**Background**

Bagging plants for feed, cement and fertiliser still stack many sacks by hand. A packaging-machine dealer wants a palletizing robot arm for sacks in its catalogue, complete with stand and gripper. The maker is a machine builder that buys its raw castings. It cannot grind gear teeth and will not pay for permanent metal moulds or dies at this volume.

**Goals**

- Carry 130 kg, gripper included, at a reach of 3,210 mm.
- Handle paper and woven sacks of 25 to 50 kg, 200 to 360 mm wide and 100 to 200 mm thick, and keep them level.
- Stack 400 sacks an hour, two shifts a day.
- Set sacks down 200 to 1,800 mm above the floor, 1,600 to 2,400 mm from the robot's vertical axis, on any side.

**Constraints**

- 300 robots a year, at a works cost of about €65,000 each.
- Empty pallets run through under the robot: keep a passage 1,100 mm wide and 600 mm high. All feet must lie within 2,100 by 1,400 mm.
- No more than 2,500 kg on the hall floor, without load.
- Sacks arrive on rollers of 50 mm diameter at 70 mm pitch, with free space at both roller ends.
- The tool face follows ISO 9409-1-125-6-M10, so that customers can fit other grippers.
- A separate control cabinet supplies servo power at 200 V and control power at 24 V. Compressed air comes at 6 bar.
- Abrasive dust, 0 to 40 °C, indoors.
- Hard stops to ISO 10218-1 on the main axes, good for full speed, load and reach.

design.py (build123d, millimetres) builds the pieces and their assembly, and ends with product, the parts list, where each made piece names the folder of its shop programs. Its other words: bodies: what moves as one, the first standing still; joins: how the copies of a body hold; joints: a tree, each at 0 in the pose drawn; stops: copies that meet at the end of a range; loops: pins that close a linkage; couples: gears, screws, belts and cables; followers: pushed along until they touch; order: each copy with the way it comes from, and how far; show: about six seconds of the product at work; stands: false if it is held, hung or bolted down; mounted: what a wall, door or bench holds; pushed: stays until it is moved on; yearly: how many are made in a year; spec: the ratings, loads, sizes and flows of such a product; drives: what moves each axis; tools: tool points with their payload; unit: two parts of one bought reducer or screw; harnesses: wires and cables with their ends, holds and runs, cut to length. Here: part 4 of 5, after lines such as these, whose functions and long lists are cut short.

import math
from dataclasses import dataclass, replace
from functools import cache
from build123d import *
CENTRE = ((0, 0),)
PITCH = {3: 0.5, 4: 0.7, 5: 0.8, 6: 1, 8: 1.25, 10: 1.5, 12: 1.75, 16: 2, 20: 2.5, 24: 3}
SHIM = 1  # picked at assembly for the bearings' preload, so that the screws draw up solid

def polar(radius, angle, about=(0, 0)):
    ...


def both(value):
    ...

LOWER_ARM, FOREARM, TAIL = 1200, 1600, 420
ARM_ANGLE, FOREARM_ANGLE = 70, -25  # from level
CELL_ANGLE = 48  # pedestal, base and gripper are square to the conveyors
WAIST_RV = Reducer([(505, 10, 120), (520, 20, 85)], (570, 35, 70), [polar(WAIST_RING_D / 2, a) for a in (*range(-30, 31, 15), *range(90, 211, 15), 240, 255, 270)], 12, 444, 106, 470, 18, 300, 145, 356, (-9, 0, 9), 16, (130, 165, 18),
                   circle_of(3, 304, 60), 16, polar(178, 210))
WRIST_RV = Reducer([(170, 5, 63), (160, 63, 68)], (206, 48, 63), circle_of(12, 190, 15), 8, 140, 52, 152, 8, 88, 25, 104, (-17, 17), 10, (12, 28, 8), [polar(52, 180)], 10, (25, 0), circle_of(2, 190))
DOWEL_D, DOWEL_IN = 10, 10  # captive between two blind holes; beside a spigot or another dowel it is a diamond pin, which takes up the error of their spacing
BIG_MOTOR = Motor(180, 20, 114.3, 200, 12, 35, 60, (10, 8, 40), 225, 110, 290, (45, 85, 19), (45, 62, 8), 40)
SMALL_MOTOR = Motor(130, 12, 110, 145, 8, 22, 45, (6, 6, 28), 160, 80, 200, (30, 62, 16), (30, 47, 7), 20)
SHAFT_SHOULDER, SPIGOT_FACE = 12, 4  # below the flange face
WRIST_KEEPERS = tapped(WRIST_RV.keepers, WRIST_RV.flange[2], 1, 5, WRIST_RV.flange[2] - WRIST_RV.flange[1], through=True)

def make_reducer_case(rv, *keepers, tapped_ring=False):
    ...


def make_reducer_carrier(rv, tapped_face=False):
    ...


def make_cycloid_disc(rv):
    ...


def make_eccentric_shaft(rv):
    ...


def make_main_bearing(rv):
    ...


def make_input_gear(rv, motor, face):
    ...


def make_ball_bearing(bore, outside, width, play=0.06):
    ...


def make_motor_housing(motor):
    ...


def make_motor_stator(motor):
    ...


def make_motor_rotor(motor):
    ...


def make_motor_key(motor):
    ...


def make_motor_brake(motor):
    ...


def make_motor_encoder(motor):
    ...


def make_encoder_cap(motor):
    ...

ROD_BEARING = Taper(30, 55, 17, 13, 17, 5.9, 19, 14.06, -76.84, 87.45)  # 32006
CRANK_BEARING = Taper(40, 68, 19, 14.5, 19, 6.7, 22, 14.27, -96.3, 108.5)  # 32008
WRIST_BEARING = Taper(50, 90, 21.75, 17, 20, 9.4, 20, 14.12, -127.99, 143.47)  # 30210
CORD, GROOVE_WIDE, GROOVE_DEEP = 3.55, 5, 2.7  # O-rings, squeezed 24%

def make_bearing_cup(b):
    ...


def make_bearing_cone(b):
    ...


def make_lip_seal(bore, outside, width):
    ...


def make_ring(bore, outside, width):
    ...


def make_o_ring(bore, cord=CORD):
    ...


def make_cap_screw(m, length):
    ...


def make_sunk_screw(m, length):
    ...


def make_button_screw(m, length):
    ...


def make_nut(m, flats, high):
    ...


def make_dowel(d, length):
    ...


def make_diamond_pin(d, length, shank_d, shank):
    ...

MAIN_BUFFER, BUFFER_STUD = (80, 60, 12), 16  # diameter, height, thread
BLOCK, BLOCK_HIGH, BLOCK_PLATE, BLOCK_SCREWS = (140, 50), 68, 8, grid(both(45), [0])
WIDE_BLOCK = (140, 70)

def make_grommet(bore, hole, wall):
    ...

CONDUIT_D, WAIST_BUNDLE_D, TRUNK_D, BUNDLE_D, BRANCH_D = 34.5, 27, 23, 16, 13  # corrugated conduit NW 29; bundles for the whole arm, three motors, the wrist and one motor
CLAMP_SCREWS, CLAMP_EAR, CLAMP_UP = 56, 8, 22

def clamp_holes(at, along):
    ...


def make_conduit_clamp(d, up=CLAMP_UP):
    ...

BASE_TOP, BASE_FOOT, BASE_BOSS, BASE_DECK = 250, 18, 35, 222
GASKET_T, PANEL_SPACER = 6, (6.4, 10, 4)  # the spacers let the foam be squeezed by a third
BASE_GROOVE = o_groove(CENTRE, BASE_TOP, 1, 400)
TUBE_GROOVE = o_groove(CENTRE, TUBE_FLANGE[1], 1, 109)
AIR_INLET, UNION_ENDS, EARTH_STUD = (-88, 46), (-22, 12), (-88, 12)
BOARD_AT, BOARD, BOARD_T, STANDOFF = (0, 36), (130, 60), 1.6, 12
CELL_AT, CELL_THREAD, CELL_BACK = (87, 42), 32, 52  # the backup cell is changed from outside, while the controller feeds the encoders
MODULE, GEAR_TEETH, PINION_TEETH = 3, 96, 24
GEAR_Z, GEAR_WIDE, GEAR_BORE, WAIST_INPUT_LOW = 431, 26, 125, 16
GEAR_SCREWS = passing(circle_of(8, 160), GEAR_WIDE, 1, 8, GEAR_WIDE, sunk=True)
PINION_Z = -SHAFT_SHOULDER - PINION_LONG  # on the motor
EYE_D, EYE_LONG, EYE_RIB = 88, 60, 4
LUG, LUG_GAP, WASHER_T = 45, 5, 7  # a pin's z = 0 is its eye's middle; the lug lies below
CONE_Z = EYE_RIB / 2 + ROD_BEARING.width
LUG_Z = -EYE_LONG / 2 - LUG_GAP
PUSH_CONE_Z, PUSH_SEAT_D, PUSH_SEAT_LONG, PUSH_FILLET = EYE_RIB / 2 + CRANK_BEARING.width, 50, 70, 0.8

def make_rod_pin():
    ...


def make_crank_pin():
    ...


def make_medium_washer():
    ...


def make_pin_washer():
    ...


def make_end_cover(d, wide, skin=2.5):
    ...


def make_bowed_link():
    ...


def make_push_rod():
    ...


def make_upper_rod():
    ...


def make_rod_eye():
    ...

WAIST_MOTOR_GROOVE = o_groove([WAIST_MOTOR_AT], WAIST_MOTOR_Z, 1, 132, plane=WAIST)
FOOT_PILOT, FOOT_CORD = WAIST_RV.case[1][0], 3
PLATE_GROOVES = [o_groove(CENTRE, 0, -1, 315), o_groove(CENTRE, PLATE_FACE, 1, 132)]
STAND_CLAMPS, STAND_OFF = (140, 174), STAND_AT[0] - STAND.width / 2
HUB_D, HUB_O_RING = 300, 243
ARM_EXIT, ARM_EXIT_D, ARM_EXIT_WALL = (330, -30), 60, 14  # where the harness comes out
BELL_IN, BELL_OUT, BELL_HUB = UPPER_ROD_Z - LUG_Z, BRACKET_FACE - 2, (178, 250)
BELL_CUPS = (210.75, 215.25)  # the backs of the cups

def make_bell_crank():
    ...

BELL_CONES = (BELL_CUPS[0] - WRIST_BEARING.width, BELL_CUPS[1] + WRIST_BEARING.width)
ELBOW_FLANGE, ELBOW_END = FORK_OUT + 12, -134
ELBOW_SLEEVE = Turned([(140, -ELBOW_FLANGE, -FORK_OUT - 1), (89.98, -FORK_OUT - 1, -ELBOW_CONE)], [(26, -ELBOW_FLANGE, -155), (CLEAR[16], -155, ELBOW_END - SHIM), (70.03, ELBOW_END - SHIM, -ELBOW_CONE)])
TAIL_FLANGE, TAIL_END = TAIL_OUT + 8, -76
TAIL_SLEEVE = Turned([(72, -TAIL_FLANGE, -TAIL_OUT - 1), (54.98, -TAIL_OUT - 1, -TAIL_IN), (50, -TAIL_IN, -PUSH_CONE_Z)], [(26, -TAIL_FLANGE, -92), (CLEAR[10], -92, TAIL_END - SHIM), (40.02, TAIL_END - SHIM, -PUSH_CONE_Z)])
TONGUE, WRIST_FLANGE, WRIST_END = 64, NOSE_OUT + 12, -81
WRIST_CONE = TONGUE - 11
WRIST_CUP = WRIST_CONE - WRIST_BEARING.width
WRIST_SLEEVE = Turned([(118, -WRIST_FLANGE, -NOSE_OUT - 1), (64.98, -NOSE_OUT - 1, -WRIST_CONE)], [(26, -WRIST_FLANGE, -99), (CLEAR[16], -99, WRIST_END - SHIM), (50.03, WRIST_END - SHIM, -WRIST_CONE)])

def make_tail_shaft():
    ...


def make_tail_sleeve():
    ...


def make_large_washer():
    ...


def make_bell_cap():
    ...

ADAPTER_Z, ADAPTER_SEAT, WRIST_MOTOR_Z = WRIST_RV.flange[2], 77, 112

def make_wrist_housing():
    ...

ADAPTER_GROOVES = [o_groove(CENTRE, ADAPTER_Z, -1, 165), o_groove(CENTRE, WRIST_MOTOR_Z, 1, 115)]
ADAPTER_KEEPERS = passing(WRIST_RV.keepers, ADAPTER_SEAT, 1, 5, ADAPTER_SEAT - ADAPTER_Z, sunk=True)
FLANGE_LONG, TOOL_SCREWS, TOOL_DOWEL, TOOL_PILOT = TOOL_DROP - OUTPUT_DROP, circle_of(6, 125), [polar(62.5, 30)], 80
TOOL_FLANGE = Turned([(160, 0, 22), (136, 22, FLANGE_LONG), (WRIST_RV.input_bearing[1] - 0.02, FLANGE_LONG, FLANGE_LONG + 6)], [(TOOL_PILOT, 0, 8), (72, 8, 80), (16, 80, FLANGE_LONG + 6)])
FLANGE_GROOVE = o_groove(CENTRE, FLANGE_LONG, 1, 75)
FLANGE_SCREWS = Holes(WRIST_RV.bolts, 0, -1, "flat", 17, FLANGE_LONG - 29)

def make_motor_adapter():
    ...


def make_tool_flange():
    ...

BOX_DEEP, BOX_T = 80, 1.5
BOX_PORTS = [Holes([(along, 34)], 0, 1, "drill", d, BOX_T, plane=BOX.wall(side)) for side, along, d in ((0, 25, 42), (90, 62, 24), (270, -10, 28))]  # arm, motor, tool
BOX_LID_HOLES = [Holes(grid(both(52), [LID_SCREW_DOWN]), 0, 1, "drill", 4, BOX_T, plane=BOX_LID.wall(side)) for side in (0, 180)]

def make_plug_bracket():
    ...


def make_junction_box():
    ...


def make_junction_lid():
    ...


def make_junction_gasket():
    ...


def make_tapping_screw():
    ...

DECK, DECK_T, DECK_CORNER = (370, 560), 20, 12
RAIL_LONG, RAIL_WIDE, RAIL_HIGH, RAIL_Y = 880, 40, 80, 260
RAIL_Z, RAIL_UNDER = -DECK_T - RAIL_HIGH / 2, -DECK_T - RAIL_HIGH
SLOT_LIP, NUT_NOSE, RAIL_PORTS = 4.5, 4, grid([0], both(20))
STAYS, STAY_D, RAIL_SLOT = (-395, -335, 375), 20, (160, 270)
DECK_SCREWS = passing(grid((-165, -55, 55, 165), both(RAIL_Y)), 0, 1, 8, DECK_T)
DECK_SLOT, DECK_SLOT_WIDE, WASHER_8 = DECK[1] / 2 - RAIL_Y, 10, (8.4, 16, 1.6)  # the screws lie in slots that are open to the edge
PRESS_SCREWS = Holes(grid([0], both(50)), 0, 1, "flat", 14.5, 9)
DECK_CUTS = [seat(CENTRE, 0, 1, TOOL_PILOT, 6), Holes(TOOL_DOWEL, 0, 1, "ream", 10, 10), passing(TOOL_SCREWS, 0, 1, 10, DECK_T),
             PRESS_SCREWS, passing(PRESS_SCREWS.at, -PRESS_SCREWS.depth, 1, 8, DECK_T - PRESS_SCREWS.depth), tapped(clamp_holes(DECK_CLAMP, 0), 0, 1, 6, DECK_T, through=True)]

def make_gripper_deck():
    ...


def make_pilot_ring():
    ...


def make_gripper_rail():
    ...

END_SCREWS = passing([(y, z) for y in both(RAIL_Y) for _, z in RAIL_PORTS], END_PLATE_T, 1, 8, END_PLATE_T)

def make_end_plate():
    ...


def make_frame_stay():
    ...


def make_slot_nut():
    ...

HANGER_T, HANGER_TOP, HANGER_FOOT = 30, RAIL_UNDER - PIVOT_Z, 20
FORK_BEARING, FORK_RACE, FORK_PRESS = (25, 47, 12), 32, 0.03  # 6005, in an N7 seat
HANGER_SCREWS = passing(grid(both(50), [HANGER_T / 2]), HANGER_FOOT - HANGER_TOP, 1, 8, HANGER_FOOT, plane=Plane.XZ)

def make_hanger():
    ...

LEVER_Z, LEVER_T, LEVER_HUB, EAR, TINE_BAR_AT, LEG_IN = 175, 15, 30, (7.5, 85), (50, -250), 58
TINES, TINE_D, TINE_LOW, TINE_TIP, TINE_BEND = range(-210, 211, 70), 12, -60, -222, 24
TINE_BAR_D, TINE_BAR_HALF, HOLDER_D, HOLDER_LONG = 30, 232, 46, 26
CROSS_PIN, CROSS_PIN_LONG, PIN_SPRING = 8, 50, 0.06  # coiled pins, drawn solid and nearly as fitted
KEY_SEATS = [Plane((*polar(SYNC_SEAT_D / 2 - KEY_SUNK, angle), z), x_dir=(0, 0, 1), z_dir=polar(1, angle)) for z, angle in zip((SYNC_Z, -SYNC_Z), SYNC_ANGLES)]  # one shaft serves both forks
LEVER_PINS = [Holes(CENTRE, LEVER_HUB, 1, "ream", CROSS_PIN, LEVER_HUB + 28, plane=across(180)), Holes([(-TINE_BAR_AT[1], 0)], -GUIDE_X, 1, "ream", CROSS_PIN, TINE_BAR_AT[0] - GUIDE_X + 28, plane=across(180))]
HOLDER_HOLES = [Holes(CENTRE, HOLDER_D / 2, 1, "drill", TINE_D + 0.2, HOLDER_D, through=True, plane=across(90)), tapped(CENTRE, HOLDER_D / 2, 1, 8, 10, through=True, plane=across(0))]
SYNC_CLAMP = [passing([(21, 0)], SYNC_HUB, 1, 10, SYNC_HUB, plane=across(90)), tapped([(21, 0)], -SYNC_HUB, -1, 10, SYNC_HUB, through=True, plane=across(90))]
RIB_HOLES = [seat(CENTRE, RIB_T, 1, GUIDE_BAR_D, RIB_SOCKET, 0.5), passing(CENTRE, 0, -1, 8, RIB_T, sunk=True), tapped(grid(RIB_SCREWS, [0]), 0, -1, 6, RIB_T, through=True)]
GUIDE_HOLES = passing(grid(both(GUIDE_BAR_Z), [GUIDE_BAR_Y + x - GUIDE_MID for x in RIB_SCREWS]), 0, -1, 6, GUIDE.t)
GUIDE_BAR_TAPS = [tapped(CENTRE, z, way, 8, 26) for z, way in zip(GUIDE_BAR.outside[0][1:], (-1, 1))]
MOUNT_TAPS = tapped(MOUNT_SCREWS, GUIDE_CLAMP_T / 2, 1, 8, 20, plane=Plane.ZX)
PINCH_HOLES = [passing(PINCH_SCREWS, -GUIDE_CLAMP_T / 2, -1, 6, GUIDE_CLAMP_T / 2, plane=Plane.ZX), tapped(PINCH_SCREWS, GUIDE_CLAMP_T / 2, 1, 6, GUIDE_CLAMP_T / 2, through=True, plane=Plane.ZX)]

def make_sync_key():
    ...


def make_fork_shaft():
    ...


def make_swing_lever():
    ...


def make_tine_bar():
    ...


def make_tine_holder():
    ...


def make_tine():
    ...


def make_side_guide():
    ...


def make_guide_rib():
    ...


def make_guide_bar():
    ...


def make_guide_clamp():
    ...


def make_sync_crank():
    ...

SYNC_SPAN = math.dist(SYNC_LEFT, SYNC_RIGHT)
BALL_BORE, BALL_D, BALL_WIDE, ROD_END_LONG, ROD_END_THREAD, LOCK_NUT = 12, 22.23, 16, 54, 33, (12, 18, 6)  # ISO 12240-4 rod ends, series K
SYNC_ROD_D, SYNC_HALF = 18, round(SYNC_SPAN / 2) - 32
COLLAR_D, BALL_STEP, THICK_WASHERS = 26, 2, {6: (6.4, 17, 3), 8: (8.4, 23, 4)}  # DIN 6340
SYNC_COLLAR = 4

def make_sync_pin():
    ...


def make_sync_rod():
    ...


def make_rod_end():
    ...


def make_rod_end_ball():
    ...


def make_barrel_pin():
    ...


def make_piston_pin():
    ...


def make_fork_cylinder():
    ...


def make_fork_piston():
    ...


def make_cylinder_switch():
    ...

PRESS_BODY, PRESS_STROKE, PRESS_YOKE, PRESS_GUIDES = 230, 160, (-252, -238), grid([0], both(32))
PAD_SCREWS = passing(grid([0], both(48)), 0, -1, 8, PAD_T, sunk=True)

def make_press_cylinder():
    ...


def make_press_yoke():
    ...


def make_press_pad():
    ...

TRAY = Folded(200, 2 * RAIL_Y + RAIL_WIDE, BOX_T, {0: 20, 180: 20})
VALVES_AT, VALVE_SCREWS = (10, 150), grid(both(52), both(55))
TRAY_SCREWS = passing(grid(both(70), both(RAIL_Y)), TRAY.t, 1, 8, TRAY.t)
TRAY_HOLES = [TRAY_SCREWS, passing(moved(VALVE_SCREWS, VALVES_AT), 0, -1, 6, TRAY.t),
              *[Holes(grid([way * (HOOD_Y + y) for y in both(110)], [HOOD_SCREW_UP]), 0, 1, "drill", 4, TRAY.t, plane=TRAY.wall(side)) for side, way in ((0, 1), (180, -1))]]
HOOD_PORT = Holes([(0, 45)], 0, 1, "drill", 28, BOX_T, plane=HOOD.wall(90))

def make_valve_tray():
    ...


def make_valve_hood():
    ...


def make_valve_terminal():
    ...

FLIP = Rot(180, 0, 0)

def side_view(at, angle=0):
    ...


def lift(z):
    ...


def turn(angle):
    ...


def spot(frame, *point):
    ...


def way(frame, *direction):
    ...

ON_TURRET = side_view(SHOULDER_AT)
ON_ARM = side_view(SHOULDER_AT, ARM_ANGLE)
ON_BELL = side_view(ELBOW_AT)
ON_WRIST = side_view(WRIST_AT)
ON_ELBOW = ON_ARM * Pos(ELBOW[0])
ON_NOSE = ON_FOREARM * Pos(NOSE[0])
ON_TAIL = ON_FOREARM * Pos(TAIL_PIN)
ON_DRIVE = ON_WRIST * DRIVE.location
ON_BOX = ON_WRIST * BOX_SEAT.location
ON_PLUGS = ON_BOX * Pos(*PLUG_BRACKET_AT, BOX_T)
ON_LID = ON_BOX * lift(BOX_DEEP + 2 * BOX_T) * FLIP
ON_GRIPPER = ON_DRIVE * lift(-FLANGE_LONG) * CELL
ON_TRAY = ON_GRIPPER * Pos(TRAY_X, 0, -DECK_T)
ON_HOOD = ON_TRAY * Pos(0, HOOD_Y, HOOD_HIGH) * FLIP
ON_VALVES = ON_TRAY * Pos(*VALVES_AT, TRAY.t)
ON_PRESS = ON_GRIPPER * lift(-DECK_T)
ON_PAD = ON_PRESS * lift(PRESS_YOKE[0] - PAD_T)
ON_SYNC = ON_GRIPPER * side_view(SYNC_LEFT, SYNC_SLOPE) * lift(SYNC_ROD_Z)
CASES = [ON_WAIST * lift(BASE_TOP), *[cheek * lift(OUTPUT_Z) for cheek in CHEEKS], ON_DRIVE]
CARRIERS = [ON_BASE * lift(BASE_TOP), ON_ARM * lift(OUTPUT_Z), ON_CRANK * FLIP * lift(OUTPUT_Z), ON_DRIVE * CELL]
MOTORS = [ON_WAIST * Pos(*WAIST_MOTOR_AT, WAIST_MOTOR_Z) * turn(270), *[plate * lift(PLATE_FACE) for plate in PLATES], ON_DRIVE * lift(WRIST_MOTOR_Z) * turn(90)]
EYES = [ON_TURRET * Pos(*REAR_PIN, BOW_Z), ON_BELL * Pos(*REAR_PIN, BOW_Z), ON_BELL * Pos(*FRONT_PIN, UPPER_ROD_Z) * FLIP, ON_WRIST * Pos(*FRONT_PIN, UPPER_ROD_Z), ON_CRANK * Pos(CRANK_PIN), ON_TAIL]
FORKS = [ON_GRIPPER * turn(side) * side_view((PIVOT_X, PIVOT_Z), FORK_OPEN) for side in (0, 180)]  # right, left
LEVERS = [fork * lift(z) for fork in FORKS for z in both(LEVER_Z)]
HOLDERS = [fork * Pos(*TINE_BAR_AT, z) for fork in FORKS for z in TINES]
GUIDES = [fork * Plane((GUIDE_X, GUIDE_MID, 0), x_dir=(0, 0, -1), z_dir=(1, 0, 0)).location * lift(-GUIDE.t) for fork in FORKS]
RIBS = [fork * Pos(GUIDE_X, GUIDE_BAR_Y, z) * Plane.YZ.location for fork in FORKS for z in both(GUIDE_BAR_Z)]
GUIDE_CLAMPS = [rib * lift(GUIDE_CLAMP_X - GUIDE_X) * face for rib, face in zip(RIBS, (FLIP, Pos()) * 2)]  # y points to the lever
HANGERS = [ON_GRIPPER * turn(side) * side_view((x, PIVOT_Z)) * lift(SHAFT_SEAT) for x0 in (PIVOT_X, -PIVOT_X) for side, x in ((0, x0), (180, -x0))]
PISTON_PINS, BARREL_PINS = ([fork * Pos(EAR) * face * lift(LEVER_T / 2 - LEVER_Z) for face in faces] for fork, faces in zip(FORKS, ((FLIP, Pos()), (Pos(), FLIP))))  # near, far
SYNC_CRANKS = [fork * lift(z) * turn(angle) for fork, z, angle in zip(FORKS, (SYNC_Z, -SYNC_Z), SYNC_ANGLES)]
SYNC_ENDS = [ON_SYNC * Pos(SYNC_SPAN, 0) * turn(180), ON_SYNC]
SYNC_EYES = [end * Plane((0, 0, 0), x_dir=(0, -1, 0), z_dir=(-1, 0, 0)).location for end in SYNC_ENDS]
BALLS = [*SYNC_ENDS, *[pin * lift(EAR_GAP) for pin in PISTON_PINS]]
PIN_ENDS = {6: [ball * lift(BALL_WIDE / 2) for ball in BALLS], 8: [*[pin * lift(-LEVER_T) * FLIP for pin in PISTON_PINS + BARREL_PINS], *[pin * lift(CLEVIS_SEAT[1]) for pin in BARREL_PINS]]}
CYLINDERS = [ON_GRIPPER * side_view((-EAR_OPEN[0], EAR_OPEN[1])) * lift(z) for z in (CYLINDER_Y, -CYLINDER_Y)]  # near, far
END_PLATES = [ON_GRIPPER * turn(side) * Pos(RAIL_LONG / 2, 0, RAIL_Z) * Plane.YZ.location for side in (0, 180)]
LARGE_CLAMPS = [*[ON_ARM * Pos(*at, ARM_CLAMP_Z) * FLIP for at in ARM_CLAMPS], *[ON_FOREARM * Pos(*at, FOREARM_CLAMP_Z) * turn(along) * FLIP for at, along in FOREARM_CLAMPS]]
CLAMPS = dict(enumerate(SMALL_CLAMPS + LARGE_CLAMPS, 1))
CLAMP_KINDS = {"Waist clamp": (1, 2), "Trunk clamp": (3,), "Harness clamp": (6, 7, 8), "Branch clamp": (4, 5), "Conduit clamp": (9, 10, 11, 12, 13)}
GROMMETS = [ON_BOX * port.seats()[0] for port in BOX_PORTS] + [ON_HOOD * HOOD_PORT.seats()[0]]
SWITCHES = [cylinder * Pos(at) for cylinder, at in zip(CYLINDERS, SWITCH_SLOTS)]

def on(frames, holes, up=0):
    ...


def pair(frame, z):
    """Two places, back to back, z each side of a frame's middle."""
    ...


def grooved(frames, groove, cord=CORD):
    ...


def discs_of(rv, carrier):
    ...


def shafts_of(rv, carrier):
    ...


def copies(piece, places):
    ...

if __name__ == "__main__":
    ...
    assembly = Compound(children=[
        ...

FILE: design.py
        *copies(make_cap_screw(16, 50), [frame * lift(sleeve.inside[0][2]) * FLIP for frame, sleeve in ((ON_ELBOW, ELBOW_SLEEVE), (ON_NOSE, WRIST_SLEEVE))]),  # Preload screw
        *copies(make_ring(17, 24, SHIM), [ON_ELBOW * lift(ELBOW_END - SHIM), ON_NOSE * lift(WRIST_END - SHIM)]),  # Shaft shim
        ON_TAIL * make_tail_shaft(),  # Tail shaft-1
        ON_TAIL * make_tail_sleeve(),  # Tail sleeve-1
        ON_TAIL * lift(TAIL_SLEEVE.inside[0][2]) * FLIP * make_cap_screw(10, 30),  # Tail screw-1
        ON_BELL * make_bell_crank(),  # Bell crank-1
        *copies(make_bearing_cup(WRIST_BEARING), pair(ON_WRIST, WRIST_CUP) + [ON_BELL * lift(BELL_CUPS[1]), ON_BELL * lift(BELL_CUPS[0]) * FLIP]),  # Pivot bearing cup
        *copies(make_bearing_cone(WRIST_BEARING), pair(ON_NOSE, WRIST_CUP) + [ON_ELBOW * lift(BELL_CUPS[1]), ON_ELBOW * lift(BELL_CUPS[0]) * FLIP]),  # Pivot bearing cone
        *copies(make_lip_seal(65, 90, 8), pair(ON_WRIST, WRIST_CONE + 1.5) + [ON_BELL * lift(BELL_CONES[0] - 1.5) * FLIP]),  # Pivot seal
        ON_BELL * lift(BELL_HUB[1]) * make_bell_cap(),  # Bell cap-1

        EYES[0] * turn(ARM_ANGLE) * make_bowed_link(),  # Bowed link-1
        ON_TURRET * Pos(polar(-TAIL, FOREARM_ANGLE)) * turn(ARM_ANGLE) * make_push_rod(),  # Push rod-1
        EYES[2] * FLIP * turn(FOREARM_ANGLE) * make_upper_rod(),  # Upper rod-1
        *copies(make_rod_eye(), EYES[2:4]),  # Rod eye
        *copies(make_rod_pin(), EYES[:4]),  # Rod pin
        EYES[4] * make_crank_pin(),  # Crank pin-1
        *copies(make_bearing_cup(ROD_BEARING), [at for eye in EYES[:4] for at in pair(eye, EYE_RIB / 2)]),  # Rod bearing cup
        *copies(make_bearing_cone(ROD_BEARING), [at for eye in EYES[:4] for at in pair(eye, EYE_RIB / 2)]),  # Rod bearing cone
        *copies(make_lip_seal(40, 55, 7), [eye * FLIP * lift(CONE_Z + 2) for eye in (*EYES[:4], *[eye * FLIP for eye in EYES[:4]])]),  # Rod seal
        *copies(make_bearing_cup(CRANK_BEARING), pair(EYES[4], EYE_RIB / 2) + pair(ON_TAIL, EYE_RIB / 2)),  # Crank bearing cup
        *copies(make_bearing_cone(CRANK_BEARING), pair(EYES[4], EYE_RIB / 2) + pair(ON_TAIL, EYE_RIB / 2)),  # Crank bearing cone
        *copies(make_lip_seal(50, CRANK_BEARING.outside, 7), [eye * FLIP * lift(PUSH_CONE_Z + 1.5) for eye in (EYES[4], ON_TAIL, ON_TAIL * FLIP)]),  # Crank seal
        EYES[4] * lift(EYE_LONG / 2) * make_end_cover(CRANK_BEARING.outside, 8, 1.5),  # Crank cover-1
        *copies(make_pin_washer(), (washers := [at for eye in EYES[:4] for at in (eye * lift(CONE_Z), eye * lift(LUG_Z - LUG) * FLIP)])),  # Pin washer
        *copies(make_medium_washer(), (medium_washers := [MOTORS[0] * lift(PINION_Z) * FLIP, EYES[4] * lift(PUSH_CONE_Z)])),  # Medium washer
        *copies(make_large_washer(), (large_washers := [EYES[4] * lift(LUG_Z - PUSH_SEAT_LONG) * FLIP, ON_ELBOW * lift(BELL_CONES[1])])),  # Large washer
        *copies(make_sunk_screw(10, 25), [at * lift(WASHER_T) for at in (*washers, *medium_washers, *large_washers)]),  # Pin screw
        *copies(make_ring(10.15, 16, SHIM), [*[eye * lift(CONE_Z - SHIM) for eye in EYES[:4]], EYES[4] * lift(PUSH_CONE_Z - SHIM), ON_TAIL * lift(TAIL_END - SHIM), ON_ELBOW * lift(BELL_CONES[1] - SHIM)]),  # Pin shim

        ON_WRIST * make_wrist_housing(),  # Wrist housing-1
        CASES[3] * make_reducer_case(WRIST_RV, WRIST_KEEPERS),  # Wrist reducer case-1
        CARRIERS[3] * make_reducer_carrier(WRIST_RV, True),  # Wrist reducer carrier-1
        *copies(make_cycloid_disc(WRIST_RV), discs_of(WRIST_RV, CARRIERS[3])),  # Wrist cycloid disc
        *copies(make_eccentric_shaft(WRIST_RV), shafts_of(WRIST_RV, CARRIERS[3])),  # Wrist eccentric shaft
        *copies(make_main_bearing(WRIST_RV), [CARRIERS[3] * lift(z) for z in WRIST_RV.rows]),  # Wrist main bearing
        CASES[3] * lift(4) * make_lip_seal(WRIST_RV.output_d, WRIST_RV.pins_d, 4.5),  # Wrist reducer seal-1
        CARRIERS[3] * lift(WRIST_RV.length - WRIST_RV.input_bearing[2]) * make_ball_bearing(*WRIST_RV.input_bearing),  # Wrist input bearing-1
        CASES[3] * turn(90) * make_input_gear(WRIST_RV, SMALL_MOTOR, WRIST_MOTOR_Z),  # Wrist input gear-1
        ON_DRIVE * make_motor_adapter(),  # Motor adapter-1
        *copies(make_o_ring(ADAPTER_GROOVES[0].inner), grooved(ON_DRIVE, ADAPTER_GROOVES[0])),  # Adapter O-ring
        *copies(make_o_ring(ADAPTER_GROOVES[1].inner), grooved(ON_DRIVE, ADAPTER_GROOVES[1])),  # Wrist motor O-ring
        *copies(make_cap_screw(8, 45), [ON_DRIVE * Pos(*at, WRIST_RV.flange[1]) * FLIP for at in WRIST_RV.ring]),  # Wrist screw
        *copies(make_sunk_screw(5, 25), on(ON_DRIVE, ADAPTER_KEEPERS)),  # Adapter screw
        *copies(make_cap_screw(10, 50), on(ON_GRIPPER, FLANGE_SCREWS, -FLANGE_SCREWS.depth)),  # Flange screw
        ON_GRIPPER * Pos(*WRIST_RV.dowels[0], FLANGE_LONG - DOWEL_IN) * make_diamond_pin(DOWEL_D, 2 * DOWEL_IN, DOWEL_D, DOWEL_IN),  # Short diamond pin-2
        MOTORS[3] * make_motor_housing(SMALL_MOTOR),  # Wrist motor housing-1
        MOTORS[3] * make_motor_stator(SMALL_MOTOR),  # Wrist motor stator-1
        MOTORS[3] * make_motor_rotor(SMALL_MOTOR),  # Wrist motor rotor-1
        MOTORS[3] * make_motor_key(SMALL_MOTOR),  # Wrist motor key-1
        *copies(make_ball_bearing(*SMALL_MOTOR.bearing), [MOTORS[3] * lift(z) for z in (6, SMALL_MOTOR.shield)]),  # Wrist motor bearing
        MOTORS[3] * lift(-SPIGOT_FACE) * make_lip_seal(*SMALL_MOTOR.seal),  # Wrist motor seal-1
        MOTORS[3] * make_motor_brake(SMALL_MOTOR),  # Wrist motor brake-1
        MOTORS[3] * make_motor_encoder(SMALL_MOTOR),  # Wrist motor encoder-1
        MOTORS[3] * make_encoder_cap(SMALL_MOTOR),  # Wrist motor cap-1
        *copies(make_cap_screw(8, 30), [MOTORS[3] * Pos(*at, SMALL_MOTOR.flange) for at in SMALL_MOTOR.bolts] + on(ON_GRIPPER, DECK_SCREWS, WASHER_8[2]) + on(HANGERS, HANGER_SCREWS)),  # Screw M8
        ON_GRIPPER * make_tool_flange(),  # Tool flange-1
        *copies(make_o_ring(FLANGE_GROOVE.inner), grooved(ON_GRIPPER, FLANGE_GROOVE)),  # Flange O-ring
        ON_GRIPPER * lift(FLANGE_LONG + 4) * make_end_cover(TOOL_FLANGE.inside[-1][0], 4),  # Flange cap-1
        ON_BOX * make_junction_box(),  # Junction box-1
        ON_PLUGS * make_plug_bracket(),  # Plug bracket-1
        ON_LID * make_junction_lid(),  # Junction lid-1
        ON_LID * lift(BOX_T) * make_junction_gasket(),  # Junction gasket-1
        *copies(make_tapping_screw(), [at for frame, groups in ((ON_LID, BOX_LID_HOLES), (ON_TRAY, TRAY_HOLES[2:])) for holes in groups for at in on(frame, holes)]),  # Lid screw

        *copies(make_conduit_clamp(WAIST_BUNDLE_D, STAND_OFF), [CLAMPS[k] for k in CLAMP_KINDS["Waist clamp"]]),  # Waist clamp
        *copies(make_conduit_clamp(TRUNK_D), [CLAMPS[k] for k in CLAMP_KINDS["Trunk clamp"]]),  # Trunk clamp
        *copies(make_conduit_clamp(BUNDLE_D), [CLAMPS[k] for k in CLAMP_KINDS["Harness clamp"]]),  # Harness clamp
        *copies(make_conduit_clamp(BRANCH_D), [CLAMPS[k] for k in CLAMP_KINDS["Branch clamp"]]),  # Branch clamp
        *copies(make_conduit_clamp(CONDUIT_D), LARGE_CLAMPS),  # Conduit clamp
        *copies(make_cap_screw(6, 16), [clamp * Pos(*at, CLAMP_EAR) for clamp in CLAMPS.values() for at in clamp_holes((0, 0), 0)]),  # Clamp screw
        ON_ARM * Pos(*ARM_EXIT, -110) * FLIP * make_grommet(ARM_EXIT_D - 6, ARM_EXIT_D, ARM_EXIT_WALL),  # Arm grommet-1
        GROMMETS[0] * make_grommet(CONDUIT_D, BOX_PORTS[0].d, BOX_T),  # Conduit grommet-1
        GROMMETS[1] * make_grommet(9, BOX_PORTS[1].d, BOX_T),  # Motor grommet-1
        *copies(make_grommet(BUNDLE_D, HOOD_PORT.d, BOX_T), GROMMETS[2:]),  # Tool grommet

        ON_GRIPPER * make_gripper_deck(),  # Gripper deck-1
        *copies(make_ring(*WASHER_8), on(ON_GRIPPER, DECK_SCREWS)),  # Washer M8
        ON_GRIPPER * lift(-DECK_CUTS[0].depth) * make_pilot_ring(),  # Pilot ring-1
        ON_GRIPPER * Pos(*TOOL_DOWEL[0], -10) * make_dowel(10, 20),  # Tool dowel-1
        *copies(make_cap_screw(10, 35), [ON_GRIPPER * Pos(*at, -DECK_T) * FLIP for at in TOOL_SCREWS]),  # Tool screw
        *copies(make_gripper_rail(), [ON_GRIPPER * Pos(0, y, RAIL_Z) for y in both(RAIL_Y)]),  # Gripper rail
        *copies(make_end_plate(), END_PLATES),  # End plate
        *copies(make_button_screw(8, 25), on(END_PLATES, END_SCREWS)),  # End screw
        *copies(make_frame_stay(), [ON_GRIPPER * side_view((x, RAIL_Z)) for x in STAYS]),  # Frame stay
        *copies(make_cap_screw(8, 60), [at for x in STAYS for at in pair(ON_GRIPPER * side_view((x, RAIL_Z)), RAIL_Y + RAIL_WIDE / 2)]),  # Long screw M8
        *copies(make_slot_nut(), on(ON_GRIPPER, DECK_SCREWS, -DECK_T - SLOT_LIP) + on(HANGERS, HANGER_SCREWS, -HANGER_FOOT - SLOT_LIP) + on(ON_TRAY, TRAY_SCREWS, -TRAY.t - SLOT_LIP)),  # Slot nut
        *copies(make_hanger(), HANGERS),  # Hanger
        *copies(make_ring(FORK_RACE + 0.1, *FORK_BEARING[1:]), HANGERS),  # Fork bearing outer ring
        *copies(make_ring(FORK_BEARING[0], FORK_RACE, FORK_BEARING[2]), HANGERS),  # Fork bearing inner ring
        *copies(make_fork_shaft(), FORKS),  # Fork shaft
        *copies(make_swing_lever(), LEVERS),  # Swing lever
        *copies(make_dowel(CROSS_PIN + PIN_SPRING, CROSS_PIN_LONG), [at for lever in LEVERS for pin in LEVER_PINS for at in on(lever, pin, 3 - pin.depth)]),  # Cross pin
        *copies(make_tine_bar(), [fork * Pos(TINE_BAR_AT) for fork in FORKS]),  # Tine bar
        *copies(make_tine_holder(), HOLDERS),  # Tine holder
        *copies(make_tine(), HOLDERS),  # Tine
        *copies(make_cap_screw(8, 20), on(HOLDERS, HOLDER_HOLES[1], TINE_D / 2 + 20 - HOLDER_D / 2)),  # Tine screw
        *copies(make_side_guide(), GUIDES),  # Side guide
        *copies(make_guide_rib(), RIBS),  # Guide rib
        *copies(make_guide_bar(), RIBS),  # Guide bar
        *copies(make_guide_clamp(), GUIDE_CLAMPS),  # Guide clamp
        *copies(make_button_screw(6, 12), on(GUIDES, GUIDE_HOLES)),  # Guide screw
        *copies(make_sunk_screw(8, 30), on(RIBS, RIB_HOLES[1])),  # Rib screw
        *copies(make_ring(*THICK_WASHERS[8]), on(RIBS, GUIDE_BAR_TAPS[1])),  # Bar washer
        *copies(make_cap_screw(8, 20), on(RIBS, GUIDE_BAR_TAPS[1], THICK_WASHERS[8][2])),  # Bar screw
        *copies(make_cap_screw(8, 30), on(GUIDE_CLAMPS, MOUNT_TAPS, LEVER_T)),  # Mount screw
        *copies(make_cap_screw(6, 30), on(GUIDE_CLAMPS, PINCH_HOLES[0])),  # Pinch screw
        *copies(make_sync_key(), [fork * plane.location for fork, plane in zip(FORKS, KEY_SEATS)]),  # Sync key
        *copies(make_sync_crank(), SYNC_CRANKS),  # Sync crank
        *copies(make_cap_screw(10, 45), on(SYNC_CRANKS, SYNC_CLAMP[0])),  # Sync screw
        *copies(make_sync_pin(), [end * lift(-BALL_WIDE / 2 - SYNC_COLLAR) for end in SYNC_ENDS]),  # Sync pin
        ON_SYNC * Plane.YZ.offset(SYNC_SPAN / 2).location * make_sync_rod(),  # Sync rod-1
        *copies(make_rod_end(), SYNC_EYES),  # Rod end
        *copies(make_rod_end_ball(), SYNC_EYES),  # Rod end ball
        *copies(make_nut(*LOCK_NUT), [end * Plane.YZ.offset(SYNC_SPAN / 2 - SYNC_HALF - LOCK_NUT[2]).location for end in SYNC_ENDS]),  # Lock nut
        *copies(make_piston_pin(), PISTON_PINS),  # Piston pin
        *copies(make_barrel_pin(), BARREL_PINS),  # Barrel pin
        *copies(make_ring(*THICK_WASHERS[6]), PIN_ENDS[6]),  # Ball washer

        *copies(make_cap_screw(6, 12), [at * lift(THICK_WASHERS[6][2]) for at in PIN_ENDS[6]]),  # Ball retaining screw
        *copies(make_ring(*THICK_WASHERS[8]), PIN_ENDS[8]),  # Ear washer
        *copies(make_cap_screw(8, 16), [at * lift(THICK_WASHERS[8][2]) for at in PIN_ENDS[8]]),  # Ear screw
        *copies(make_rod_end_ball(), [ball * Rot(90, 0, 0) for ball in BALLS[2:]]),  # Piston eye ball
        *copies(make_fork_cylinder(), CYLINDERS),  # Fork cylinder
        *copies(make_fork_piston(), CYLINDERS),  # Fork piston
        *copies(make_cylinder_switch(), SWITCHES),  # Cylinder switch
        ON_PRESS * make_press_cylinder(),  # Press cylinder-1
        ON_PRESS * make_press_yoke(),  # Press yoke-1
        *copies(make_cap_screw(8, 25), on(ON_GRIPPER, PRESS_SCREWS, -PRESS_SCREWS.depth)),  # Press screw
        ON_PAD * make_press_pad(),  # Press pad-1
        *copies(make_sunk_screw(8, 20), on(ON_PAD, PAD_SCREWS)),  # Pad screw
        ON_TRAY * make_valve_tray(),  # Valve tray-1
        *copies(make_button_screw(8, 12), on(ON_TRAY, TRAY_SCREWS)),  # Tray screw
        ON_VALVES * make_valve_terminal(),  # Valve terminal-1
        ON_HOOD * make_valve_hood(),  # Valve hood-1
    ])


# ---------------------------------------------------------------- parts list

IVORY, CHARCOAL, BLUE, BLACK, UNDYED = "#dedbc8 paint", "#48443f paint", "#5b88c7 paint", "#1b1b1d paint", "#ded9c2 plastic"
IRON, CAST_ALLOY, ALLOY, MILD, SHEET, TOUGH, STAINLESS = "ductile iron", "aluminium A356", "aluminium 6061-T6", "mild steel S235", "steel DC01", "alloy steel 42CrMo4", "stainless steel 304"
GREY_IRON, PLAIN_STEEL, PROFILE, LAMINATE, FOAM = "cast iron", "steel C45", "aluminium 6063-T6", "phenolic laminate", "foam"
STRUCTURAL = "structural steel S355"


def made(material, finish, *names):
    return {name: {"folder": name.lower().replace(" ", "_"), "material": material, "finish": finish} for name in names}


def bought(name, finish, material, grams, threads=None):
    return {"bought": name, "finish": finish, "material": material, "grams": grams, **({"threads": threads} if threads else {})}


def standard(finish, sizes):
    return {name: {"bought": size, "finish": finish} for name, size in sizes.items()}


def threads(m, points, z0, z1, male=False, pitch=None):
    return [{"male": male, "d": m, "pitch": pitch or PITCH[m], "from": [*at, z0], "to": [*at, z1]} for at in points]


def of(name, *numbers):
    return [f"{name}-{n}" for n in numbers or [1]]


def span(name, first, last):
    return of(name, *range(first, last + 1))


def nth(name, k, each):
    """The k-th set of copies, where each set has so many."""
    return span(name, (k - 1) * each + 1, k * each)


REDUCER_PARTS = {"reducer case": 1, "reducer seal": 1, "reducer carrier": 1, "cycloid disc": 2, "eccentric shaft": 3, "main bearing": 2, "input bearing": 1, "input gear": 1}
MOTOR_PARTS = {"housing": (BLACK, "aluminium"), "stator": ("copper", "electrical steel and copper"), "bearing": ("ground steel", "bearing steel"), "brake": ("zinc steel", "steel"),
               "encoder": ("green plastic", "FR4 and plastic"), "cap": ("black plastic", "PA6-GF30"), "seal": ("black rubber", "rubber FKM"), "rotor": ("ground steel", "steel"), "key": ("ground steel", "steel C45")}


def reducer_pieces(size, name, grams, tapped_parts):
    return {f"{size} {part}": bought(name, *(("black rubber", "rubber NBR") if "seal" in part else ("ground steel", "hardened steel")), g, tapped_parts.get(part)) for part, g in zip(REDUCER_PARTS, grams)}


def motor_pieces(size, name, grams, motor):
    return {f"{size} motor {part}": bought(name, *look, g, threads(10, CENTRE, -motor.shaft, 22 - motor.shaft) if part == "rotor" else None) for (part, look), g in zip(MOTOR_PARTS.items(), grams)}


def bearing_pieces(place, name, cup, cone):
    return {f"{place} bearing {part}": bought(f"taper roller bearing {name}", "ground steel", "bearing steel 100Cr6", g) for part, g in (("cup", cup), ("cone", cone))}


def case_of(size, k=1):
    return of(f"{size} reducer case", k) + of(f"{size} reducer seal", k)


def carrier_of(size, k=1):
    return [copy for part, each in list(REDUCER_PARTS.items())[2:7] for copy in nth(f"{size} {part}", k, 2 if (size, part) == ("Waist", "input bearing") else each)]


def reducer_of(size, k=1):
    return case_of(size, k) + carrier_of(size, k) + of(f"{size} input gear", k)


def stator_of(size, k=1):
    return [copy for part in list(MOTOR_PARTS)[:7] for copy in nth(f"{size} motor {part}", k, 2 if part == "bearing" else 1)]


def rotor_of(size, k=1):
    return of(f"{size} motor rotor", k) + of(f"{size} motor key", k)


def pin_of(k):
    own = {5: of("Crank pin") + of("Medium washer", 2) + of("Large washer", 1) + of("Pin screw", 10, 11) + of("Crank bearing cone", 1, 2),
           6: of("Tail shaft") + of("Tail sleeve") + of("Tail screw") + span("Sunk screw M6", 9, 12) + of("Crank bearing cone", 3, 4)}
    return own.get(k, of("Rod pin", k) + nth("Pin washer", k, 2) + nth("Pin screw", k, 2) + nth("Rod bearing cone", k, 2)) + of("Pin shim", k)


def eye_of(k):
    own = {5: of("Crank bearing cup", 1, 2) + of("Crank seal") + of("Crank cover"), 6: of("Crank bearing cup", 3, 4) + of("Crank seal", 2, 3)}
    return own.get(k, nth("Rod bearing cup", k, 2) + of("Rod seal", k, 4 + k))


def clamp_name(k):
    return next(f"{kind}-{numbers.index(k) + 1}" for kind, numbers in CLAMP_KINDS.items() if k in numbers)


def clamps_of(*numbers):
    return [copy for k in numbers for copy in (clamp_name(k), *nth("Clamp screw", k, 2))]


def fork_of(k):
    sets = {"Fork shaft": 1, "Fork bearing inner ring": 2, "Swing lever": 2, "Cross pin": 4, "Tine bar": 1, "Tine holder": 7, "Tine": 7, "Tine screw": 7,
            "Guide clamp": 2, "Mount screw": 4, "Pinch screw": 4, "Sync key": 1, "Sync crank": 1, "Sync screw": 1, "Sync pin": 1, "Rod end ball": 1, "Ball washer": 1, "Ball retaining screw": 1}
    ears = {1: {"Piston pin": (1, 2), "Piston eye ball": (1, 2), "Ball washer": (3, 4), "Ball retaining screw": (3, 4), "Ear washer": (1, 2), "Ear screw": (1, 2)},
            2: {"Barrel pin": (1, 2), "Ear washer": (3, 6), "Ear screw": (3, 6)}}
    return [copy for name, each in sets.items() for copy in nth(name, k, each)] + [copy for name, numbers in ears[k].items() for copy in span(name, *numbers)]


def guide_of(k):
    sets = {"Side guide": 1, "Guide screw": 4, "Guide rib": 2, "Rib screw": 2, "Guide bar": 2, "Bar washer": 2, "Bar screw": 2}
    return [copy for name, each in sets.items() for copy in nth(name, k, each)]


FORK_CYLINDER = "ISO 21287 compact air cylinder 63 x 125, self-cushioning, with rear eye, rod eye, flow controls and 24 V magnetic switch, 1870 N at 6 bar"
PRESS_CYLINDER = "guided air cylinder 25 x 160, 295 N at 6 bar"
SYNC_END = "rod end M12, male, right-hand, bore 12, 19 kN"
PIECES = {
    **made(MILD, BLUE, "Sole plate", "Leg", "Top plate", "Portal beam", "Portal tie", "Apron", "Table plate"),
    **made(GREY_IRON, IVORY, "Motor plate"),
    **made(IRON, IVORY, "Base", "Turret", "Link bracket", "Lower arm", "Crank", "Bowed link", "Push rod"),
    **made(CAST_ALLOY, IVORY, "Forearm", "Bell crank"), **made(CAST_ALLOY, CHARCOAL, "Wrist housing"),  # the foundry delivers them heat-treated to T6
    **made(MILD, IVORY, "Upper rod", "Rod eye"), **made(PLAIN_STEEL, IVORY, "Tool flange"),
    **made(SHEET, IVORY, "Hand hole cover", "Junction box", "Junction lid", "Valve tray", "Valve hood"),
    **made(MILD, "zinc steel", "Connector plate", "Harness stand"), **made(SHEET, "zinc steel", "Plug bracket"), **made(STRUCTURAL, "blackened steel", "Stop lever", "Stop dog"), **made(STRUCTURAL, "zinc steel", "Sync crank"),
    **made(PLAIN_STEEL, "blackened steel", "Cable tube", "Medium washer", "Large washer", "Pilot ring"), **made(PLAIN_STEEL, "zinc steel", "Pin washer"),
    **made(TOUGH, "zinc steel", "Elbow shaft", "Elbow sleeve", "Wrist shaft", "Wrist sleeve", "Tail shaft", "Tail sleeve", "Fork shaft"),
    **made(TOUGH, "blackened steel", "Rod pin", "Crank pin", "Sync pin", "Barrel pin", "Piston pin"),
    **made(ALLOY, BLACK, "Bell cap"), **made(ALLOY, BLUE, "Gripper deck", "End plate", "Swing lever", "Guide clamp"),
    **made(ALLOY, "anodised aluminium", "Motor adapter", "Frame stay", "Hanger", "Tine bar", "Tine holder", "Sync rod", "Guide bar", "Guide rib"), **made(PROFILE, "anodised aluminium", "Gripper rail"),
    **made(STAINLESS, "stainless steel", "Tine", "Side guide"),
    **made(LAMINATE, "#b8703f plastic", "Press pad"), **made(FOAM, "black rubber", "Connector gasket", "Junction gasket"), **made("FR4", "green plastic", "Battery board"),
    **reducer_pieces("Waist", "hollow cycloidal reducer RV-500C class, 37.5:1, 4900 N m", (44000, 120, 52000, 21500, 3100, 2100, 930, 7300),
                     {"reducer case": threads(12, WAIST_RV.ring, *WAIST_RV.flange[:0:-1]), "input gear": threads(8, GEAR_SCREWS.at, GEAR_Z - BASE_TOP, GEAR_Z - BASE_TOP - 18)}),
    **{name: bought(f"spur gear of the waist reducer's input set, module {MODULE}, {teeth} teeth, case-hardened to 60 HRC, flanks ground to ISO 1328 class 5", "ground steel", "hardened steel 16MnCr5", grams)
       for name, teeth, grams in (("Centre gear", GEAR_TEETH, 10600), ("Waist pinion", PINION_TEETH, 960))},
    **reducer_pieces("Arm", "cycloidal reducer RV-450E class, 161:1, 4410 N m", (17700, 80, 21300, 8200, 2000, 800, 115, 650), {}),
    **reducer_pieces("Wrist", "cycloidal reducer RV-60N class, 51:1, 600 N m", (3400, 15, 2900, 1100, 290, 130, 20, 230),
                     {"reducer carrier": threads(10, WRIST_RV.bolts, 0, 25), "reducer case": threads(5, WRIST_RV.keepers, *WRIST_RV.flange[:0:-1])}),
    **motor_pieces("Main", "AC servo motor 200 V 5.5 kW, 35 N m, 87 N m peak, 3300 rpm, with shaft seal, 24 V spring brake and absolute encoder", (8000, 8500, 410, 2600, 150, 170, 20, 5600, 25), BIG_MOTOR),
    **motor_pieces("Wrist", "AC servo motor 200 V 2 kW, 9.5 N m, 28 N m peak, 3500 rpm, with shaft seal, 24 V spring brake and absolute encoder", (2900, 3100, 200, 900, 80, 70, 12, 1900, 8), SMALL_MOTOR),
    **bearing_pieces("Elbow", "30214, 70 x 125 x 26.25", 412, 838), **bearing_pieces("Pivot", "30210, 50 x 90 x 21.75", 178, 362), **bearing_pieces("Rod", "32006, 30 x 55 x 17", 56, 114),
    **bearing_pieces("Crank", "32008, 40 x 68 x 19", 90, 185),
    **{name: bought(what, "black rubber", "rubber NBR", grams) for name, what, grams in (
        ("Tube seal", "rotary shaft seal 100 x 120 x 12, type A, nbr", 60), ("Elbow seal", "rotary shaft seal 90 x 125 x 10, type A, nbr", 90), ("Pivot seal", "rotary shaft seal 65 x 90 x 8, type A, nbr", 40),
        ("Rod seal", "rotary shaft seal 40 x 55 x 7, type A, nbr", 14), ("Flange cap", "rubber-covered sealing cap 16 x 4", 2), ("Arm grommet", "rubber grommet 54 x 60 x 14", 20),
        ("Crank seal", "rotary shaft seal 50 x 68 x 7, type A, nbr", 20), ("Crank cover", "rubber-covered sealing cap 68 x 8", 28),
        ("Conduit grommet", "split rubber grommet for conduit NW 29", 12), ("Motor grommet", "split rubber grommet 9 x 24", 5), ("Tool grommet", "split rubber grommet 16 x 28", 7))},
    **standard("black rubber", {f"{name} O-ring": f"ORING {bore}x{CORD}" for name, bore in (
        ("Base", BASE_GROOVE.inner), ("Tube", TUBE_GROOVE.inner), ("Hub", HUB_O_RING), ("Plate", PLATE_GROOVES[0].inner), ("Motor", WAIST_MOTOR_GROOVE.inner),
        ("Adapter", ADAPTER_GROOVES[0].inner), ("Wrist motor", ADAPTER_GROOVES[1].inner), ("Flange", FLANGE_GROOVE.inner))} | {"Turret O-ring": f"ORING {FOOT_PILOT}x{FOOT_CORD}"}),
    # Black screws are of class 12.9, countersunk ones of 10.9; all but earth and lid screws go in with medium threadlocker.
    **standard("blackened steel", {
        "Carrier screw": "ISO4762 M16x130", "Preload screw": "ISO4762 M16x50", "Turret screw": "ISO4762 M12x100", "Ring screw": "ISO4762 M12x60", "Bracket screw": "ISO4762 M12x40", "Motor screw": "ISO4762 M12x35",
        "Tool screw": "ISO4762 M10x35", "Tail screw": "ISO4762 M10x30", "Long screw M8": "ISO4762 M8x60", "Wrist screw": "ISO4762 M8x45", "Screw M8": "ISO4762 M8x30", "Sync screw": "ISO4762 M10x45", "Press screw": "ISO4762 M8x25",
        "Dog screw": "ISO4762 M12x45", "Buffer screw": "ISO4762 M8x25", "Flange screw": "ISO4762 M10x50", "Case screw": "ISO10642 M8x40", "Adapter screw": "ISO10642 M5x25",
        "Tine screw": "ISO4762 M8x20", "Ear screw": "ISO4762 M8x16", "Ball retaining screw": "ISO4762 M6x12", "Pin screw": "ISO10642 M10x25", "Gear screw": "ISO10642 M8x40", "Shaft screw": "ISO10642 M8x30", "Sunk screw M6": "ISO10642 M6x20",
        "Rib screw": "ISO10642 M8x30", "Bar screw": "ISO4762 M8x20", "Mount screw": "ISO4762 M8x30", "Pinch screw": "ISO4762 M6x30"}),
    **standard("zinc steel", {
        "Base bolt": "ISO4017 M20x65", "Base washer": "ISO7089 M20", "Clamp screw": "ISO4762 M6x16", "Socket screw": "ISO4762 M4x8", "Board screw": "ISO4762 M3x8", "Standoff screw": "ISO4762 M3x8",
        "Panel screw": "ISO7380 M6x16", "Earth screw": "ISO7380 M6x12", "Earth stud": "ISO7380 M6x16", "Earth nut": "ISO4032 M6", "Cover screw": "ISO7380 M6x12", "Guide screw": "ISO7380 M6x12",
        "Tray screw": "ISO7380 M8x12", "End screw": "ISO7380 M8x25", "Pad screw": "ISO10642 M8x20", "Lid screw": "TAPPING 3.5x9.5", "Lock nut": "ISO4035 M12", "Washer M8": "ISO7089 M8"}),
    **standard("ground steel", {"Base dowel": "ISO2338 16x60", **dict.fromkeys(("Tool dowel", "Bracket dowel"), "ISO2338 10x20"), "Fork bearing outer ring": "BEARING 6005", "Fork bearing inner ring": "BEARING 6005"}),
    "Power socket": bought("heavy-duty bulkhead socket, size 24B, with one lever along its long side, three modules 4 x 40 A, three modules 4 x 16 A, earth terminals on the frame, 400 V", "grey paint", "aluminium", 380),
    "Signal socket": bought("heavy-duty bulkhead socket, size 6B, with one lever along its long side, insert 24 x 10 A", "grey paint", "aluminium", 170),
    "Air inlet": bought("bulkhead push-in union M16x1 for hose 8", "nickel", "brass", 45, threads(16, CENTRE, 0, UNION_ENDS[0], True, 1)),
    "Inlet nut": bought("hex lock nut M16x1, 19 across flats, 2.5 high", "nickel", "brass", 3, threads(16, CENTRE, 0, 2.5, pitch=1)),
    "Pin shim": bought(f"shim washer DIN 988, 10 x 16 x {SHIM}", "ground steel", "steel", 1), "Shaft shim": bought(f"shim washer DIN 988, 17 x 24 x {SHIM}", "ground steel", "steel", 1.8),
    "Cross pin": bought("heavy coiled dowel pin ISO 8748, 8 x 50, 53 kN in double shear", "blackened steel", "hardened steel", 14),
    "Sync key": bought("parallel key DIN6885 A 8 x 7 x 25, steel C45", "bright steel", "steel C45", 10),
    "Ball washer": bought("hardened clamping washer DIN 6340, 6.4 x 17 x 3", "blackened steel", "hardened steel", 4.6),
    **dict.fromkeys(("Ear washer", "Bar washer"), bought("hardened clamping washer DIN 6340, 8.4 x 23 x 4", "blackened steel", "hardened steel", 11)),
    "Drive pin": bought("heavy coiled dowel pin ISO 8748, 16 x 60, 105 kN in single shear", "blackened steel", "hardened steel", 70),
    "Short diamond pin": bought("diamond locating pin, head 10 x 10, shank 10 x 10, hardened and ground", "ground steel", "hardened steel", 10),
    "Diamond pin": bought("diamond locating pin, head 16 x 35, shank 12 x 25, hardened and ground", "ground steel", "hardened steel", 55),
    "Stop pivot": bought("shoulder screw ISO 7379, 24 x 50, M20, class 12.9", "blackened steel", "hardened steel", 355, threads(20, CENTRE, 0, -27, True)),
    "Drain screw": bought("screw plug M8 with captive NBR sealing ring", "zinc steel", "steel", 7, threads(8, CENTRE, 0, -8, True)),
    "Cell holder": bought("panel-mount holder with screw cap and lithium primary cell ER26500, 3.6 V 8.5 Ah", "black plastic", "PA6", 80, threads(CELL_THREAD, CENTRE, 0, -14, True, 1.5)),
    "Holder nut": bought("hex lock nut M32x1.5, 36 across flats, 5 high", "nickel", "brass", 13, threads(CELL_THREAD, CENTRE, 0, 5, pitch=1.5)),
    "Earth lock washer": bought("toothed lock washer DIN 6797 A, 6.4 x 11 x 0.7", "zinc steel", "spring steel", 0.4),
    "Board standoff": bought("hexagon standoff M3 x 12, tapped through", "brass", "brass", 2, threads(3, CENTRE, 0, STANDOFF)),
    "Lifting eye": bought("eye bolt DIN580 M24, 1800 kg", IVORY, "steel C15E", 870, threads(24, CENTRE, 0, -36, True)),
    **{name: bought(f"polyurethane block buffer {long} x {wide} x 60, 90 Shore A, on a steel plate for two screws M8, {rating}", finish, "polyurethane on steel", grams) for name, (long, wide), rating, finish, grams in (
        ("Block buffer", BLOCK, "1.3 kJ, 120 kN", "#3a3630 plastic", 900), ("Crank buffer", BLOCK, "1.3 kJ, 120 kN", UNDYED, 900), ("Arm buffer", WIDE_BLOCK, "1.9 kJ, 180 kN", UNDYED, 1270))},
    "Crash damper": bought("single-use crash damper 60 x 100 with stud M12, 120 kN over 65 mm, 7.8 kJ", "aluminium", "aluminium", 300, threads(12, CENTRE, 0, -BUFFER_STUD, True)),
    "Main buffer": bought("polyurethane stop buffer 80 x 60, 90 Shore A, on a steel plate with stud M12, 1 kJ, 90 kN", UNDYED, "polyurethane on steel", 560, threads(12, CENTRE, 0, -BUFFER_STUD, True)),
    "Grease nipple": bought("grease nipple M8, DIN 71412 A, straight, sealing taper thread", "zinc steel", "steel", 6, threads(8, CENTRE, 0, -7, True)),
    **{f"{kind} clamp": bought(f"hinged cable clamp {d} with rubber liner", "black plastic", "PA6", 20) for kind, d in (("Trunk", TRUNK_D), ("Harness", BUNDLE_D), ("Branch", BRANCH_D))},
    "Waist clamp": bought(f"hinged cable clamp {WAIST_BUNDLE_D} with rubber liner, on a tall foot", "black plastic", "PA6", 70),
    "Conduit clamp": bought("hinged conduit clamp NW 29", "light grey plastic", "PA6", 25),
    "Slot nut": bought("heavy T-slot nut for profile, slot 8, M8", "zinc steel", "steel", 15, threads(8, CENTRE, NUT_NOSE, -6.5)),
    "Panel spacer": bought("steel spacer {} x {} x {}".format(*PANEL_SPACER), "zinc steel", "steel", 1.5),
    "Rod end": bought(SYNC_END, "zinc steel", "steel", 59, threads(12, CENTRE, ROD_END_THREAD - ROD_END_LONG, -ROD_END_LONG, True)),
    "Rod end ball": bought(SYNC_END, "chrome", "bearing steel", 26), "Piston eye ball": bought(FORK_CYLINDER, "chrome", "bearing steel", 26),
    "Fork cylinder": bought(FORK_CYLINDER, "anodised aluminium", "aluminium", 1750), "Fork piston": bought(FORK_CYLINDER, "chrome", "chromed steel C45", 600),
    "Press cylinder": bought(PRESS_CYLINDER, "anodised aluminium", "aluminium", 2200, threads(8, PRESS_SCREWS.at, 0, -18)),
    "Press yoke": bought(PRESS_CYLINDER, "chrome", "steel", 1350, threads(8, PAD_SCREWS.at, *PRESS_YOKE)),
    "Cylinder switch": bought(FORK_CYLINDER, "black plastic", "PA6", 8),
    "Valve terminal": bought("valve terminal 24 V 4 W, three 5/2 double-solenoid valves, check valve in the supply, pressure switch, two M8 inputs", "grey plastic", "aluminium", 1100, threads(6, VALVE_SCREWS, 0, 14)),
}

BLOCK_NAMES = of("Arm buffer") + of("Crank buffer", 1, 2) + of("Block buffer", 1, 2)
BODIES = {
    "frame": of("Base"),
    "stop lever": of("Stop lever"),
    "turret": [*of("Turret"), *case_of("Waist"), *of("Turret O-ring"), *span("Turret screw", 1, len(WAIST_RV.ring)), *of("Tube seal"), *of("Lifting eye", 1, 2), *BLOCK_NAMES[:3], *span("Buffer screw", 1, 6), *of("Main buffer"), *span("Grease nipple", 1, 3),
               *of("Stop dog"), *span("Dog screw", 1, 6), *span("Case screw", 1, 8), *of("Bracket dowel"), *of("Short diamond pin"),
               *of("Link bracket"), *span("Bracket screw", 1, 4), *pin_of(1), *of("Harness stand"), *of("Cover screw", 9, 10), *clamps_of(2, 3, 4, 5, 6), *case_of("Arm", 1), *case_of("Arm", 2),
               *of("Motor plate", 1, 2), *of("Plate O-ring", 1, 2), *span("Ring screw", 1, 48), *span("Motor O-ring", 1, 3), *span("Motor screw", 1, 12), *[copy for k in (1, 2, 3) for copy in stator_of("Main", k)]],
    "centre gear": [*of("Waist input gear"), *of("Centre gear"), *span("Gear screw", 1, 8)],
    "waist rotor": [*rotor_of("Main", 1), *of("Waist pinion"), *of("Medium washer", 1), *of("Pin screw", 9)],
    "shoulder rotor": [*rotor_of("Main", 2), *of("Arm input gear", 1)],
    "crank rotor": [*rotor_of("Main", 3), *of("Arm input gear", 2)],
    "lower arm": [*of("Lower arm"), *carrier_of("Arm", 1), *nth("Carrier screw", 2, 9), *of("Hub O-ring", 1), *of("Elbow shaft"), *of("Elbow sleeve"), *of("Elbow bearing cone", 1, 2), *nth("Shaft screw", 1, 6),
                  *of("Preload screw", 1), *of("Shaft shim", 1), *of("Pivot bearing cone", 3, 4), *of("Pin shim", 7), *of("Large washer", 2), *of("Pin screw", 12), *clamps_of(7, 9, 10), *of("Arm grommet"),
                  *nth("Drive pin", 2, 3), *of("Drain screw", 2), *BLOCK_NAMES[3:], *span("Buffer screw", 7, 10)],
    "crank": [*of("Crank"), *carrier_of("Arm", 2), *nth("Carrier screw", 3, 9), *nth("Drive pin", 3, 3), *of("Hub O-ring", 2), *of("Drain screw", 3), *pin_of(5)],
    "push rod": [*of("Push rod"), *eye_of(5), *eye_of(6)],
    "forearm": [*of("Forearm"), *of("Hand hole cover", 1, 2), *span("Cover screw", 1, 8), *of("Elbow bearing cup", 1, 2), *of("Elbow seal", 1, 2), *pin_of(6), *of("Wrist shaft"), *of("Wrist sleeve"),
                *nth("Shaft screw", 2, 6), *of("Preload screw", 2), *of("Shaft shim", 2), *of("Pivot bearing cone", 1, 2), *clamps_of(11, 12, 13)],
    "bowed link": [*of("Bowed link"), *eye_of(1), *eye_of(2)],
    "bell crank": [*of("Bell crank"), *of("Pivot bearing cup", 3, 4), *of("Pivot seal", 3), *of("Bell cap"), *span("Sunk screw M6", 5, 8), *pin_of(2), *pin_of(3)],
    "upper rod": [*of("Upper rod"), *of("Rod eye", 1, 2), *eye_of(3), *eye_of(4)],
    "wrist": [*of("Wrist housing"), *of("Pivot bearing cup", 1, 2), *of("Pivot seal", 1, 2), *pin_of(4), *case_of("Wrist"), *of("Motor adapter"), *span("Wrist screw", 1, 12), *stator_of("Wrist"), *span("Screw M8", 1, 4),
              *of("Adapter O-ring"), *of("Wrist motor O-ring"), *of("Grease nipple", 4), *of("Adapter screw", 1, 2), *of("Earth stud"), *of("Earth lock washer", 3), *of("Earth nut", 2, 3), *of("Junction gasket"),
              *of("Junction box"), *of("Plug bracket"), *of("Air inlet", 2), *of("Inlet nut", 2), *of("Junction lid"), *span("Lid screw", 1, 4), *span("Cover screw", 11, 14), *of("Conduit grommet"), *of("Motor grommet"), *of("Tool grommet", 1)],
    "flange rotor": [*rotor_of("Wrist"), *of("Wrist input gear")],
    "gripper": [*of("Tool flange"), *of("Flange O-ring"), *of("Flange cap"), *carrier_of("Wrist"), *span("Flange screw", 1, 6), *of("Short diamond pin", 2), *of("Drain screw", 4),
                *of("Gripper deck"), *span("Washer M8", 1, 8), *of("Pilot ring"), *of("Tool dowel"), *span("Tool screw", 1, 6), *of("Gripper rail", 1, 2), *of("End plate", 1, 2),
                *span("End screw", 1, 8), *span("Frame stay", 1, 3), *span("Long screw M8", 1, 6), *span("Slot nut", 1, 20), *span("Screw M8", 5, 20), *span("Hanger", 1, 4), *span("Fork bearing outer ring", 1, 4),
                *of("Press cylinder"), *of("Press screw", 1, 2), *of("Valve tray"), *span("Tray screw", 1, 4), *of("Valve terminal"), *span("Cover screw", 15, 18), *of("Valve hood"), *span("Lid screw", 5, 8),
                *of("Tool grommet", 2), *clamps_of(8)],
    "right fork": fork_of(1), "left fork": fork_of(2), "right guide": guide_of(1), "left guide": guide_of(2),
    "sync rod": [*of("Sync rod"), *of("Rod end", 1, 2), *of("Lock nut", 1, 2)],
    "near barrel": of("Fork cylinder", 1) + of("Cylinder switch", 1), "near piston": of("Fork piston", 1),
    "far barrel": of("Fork cylinder", 2) + of("Cylinder switch", 2), "far piston": of("Fork piston", 2),
    "presser": [*of("Press yoke"), *of("Press pad"), *of("Pad screw", 1, 2)],
}


def joined(how, host, *others):
    return [[copy, host, how] for group in others for copy in group]


EYE_HOSTS = ["Bowed link-1", "Bowed link-1", "Rod eye-1", "Rod eye-2", "Push rod-1", "Push rod-1"]
JOINS = [
    # MAG fillet welds
    *[join for k in range(4) for join in joined("weld", f"Leg-{k + 1}", of("Sole plate", k + 1), of("Top plate"), of("Portal beam", k % 2 + 1), nth("Portal tie", k // 2 + 1, 2), of("Apron", k % 2 + 1))],
    *[join for k in (1, 2) for join in joined("weld", f"Portal beam-{k}", of("Apron", k))],
    *joined("weld", "Top plate-1", of("Portal beam", 1, 2), of("Portal tie", 2, 4), of("Table plate")), *joined("weld", "Upper rod-1", of("Rod eye", 1, 2)),
    *[join for k, host in enumerate(EYE_HOSTS, 1) for join in joined("press", host, eye_of(k))],
    *joined("press", "Forearm-1", of("Elbow bearing cup", 1, 2), of("Elbow seal", 1, 2)),
    *joined("press", "Wrist housing-1", of("Pivot bearing cup", 1, 2), of("Pivot seal", 1, 2)),
    *joined("press", "Bell crank-1", of("Pivot bearing cup", 3, 4), of("Pivot seal", 3)),
    *joined("press", "Base-1", nth("Drive pin", 1, 3)), *joined("press", "Lower arm-1", nth("Drive pin", 2, 3)), *joined("press", "Crank-1", nth("Drive pin", 3, 3), of("Crank pin")),
    *joined("press", "Elbow shaft-1", of("Pivot bearing cone", 3, 4)), *joined("press", "Crank pin-1", of("Crank bearing cone", 1, 2)),
    *joined("glue", "Junction lid-1", of("Junction gasket")),
    *joined("press", "Turret-1", of("Tube seal"), of("Bracket dowel"), of("Short diamond pin")), *joined("press", "Tool flange-1", of("Flange cap"), of("Short diamond pin", 2)),
    *joined("press", "Table plate-1", of("Base dowel"), of("Diamond pin")), *joined("press", "Gripper deck-1", of("Tool dowel")),
    *[join for k in (1, 2, 3, 4) for join in joined("press", f"Hanger-{k}", of("Fork bearing outer ring", k)) + joined("press", f"Swing lever-{k}", nth("Cross pin", k, 2))],
    *[join for k in (1, 2) for join in joined("press", f"Fork shaft-{k}", nth("Fork bearing inner ring", k, 2)) + joined("clamp", f"Fork shaft-{k}", of("Sync crank", k)) + joined("press", f"Sync crank-{k}", of("Sync pin", k))],
]


# ---------------------------------------------------------------- motion; ranges count from the pose as drawn


def hinge(name, carrier, moves, frame, axis=None, **more):
    return {"name": name, "type": "hinge", "on": carrier, "moves": moves, "at": spot(frame), "axis": axis or way(frame), **more}


def loop(first, second, frame):
    return {"between": [first, second], "at": spot(frame), "axis": way(frame)}


SIDES = ((1, "right"), (2, "left"))
WAIST_POSE, SHOULDER_POSE = 90 - CELL_ANGLE, 90 - ARM_ANGLE
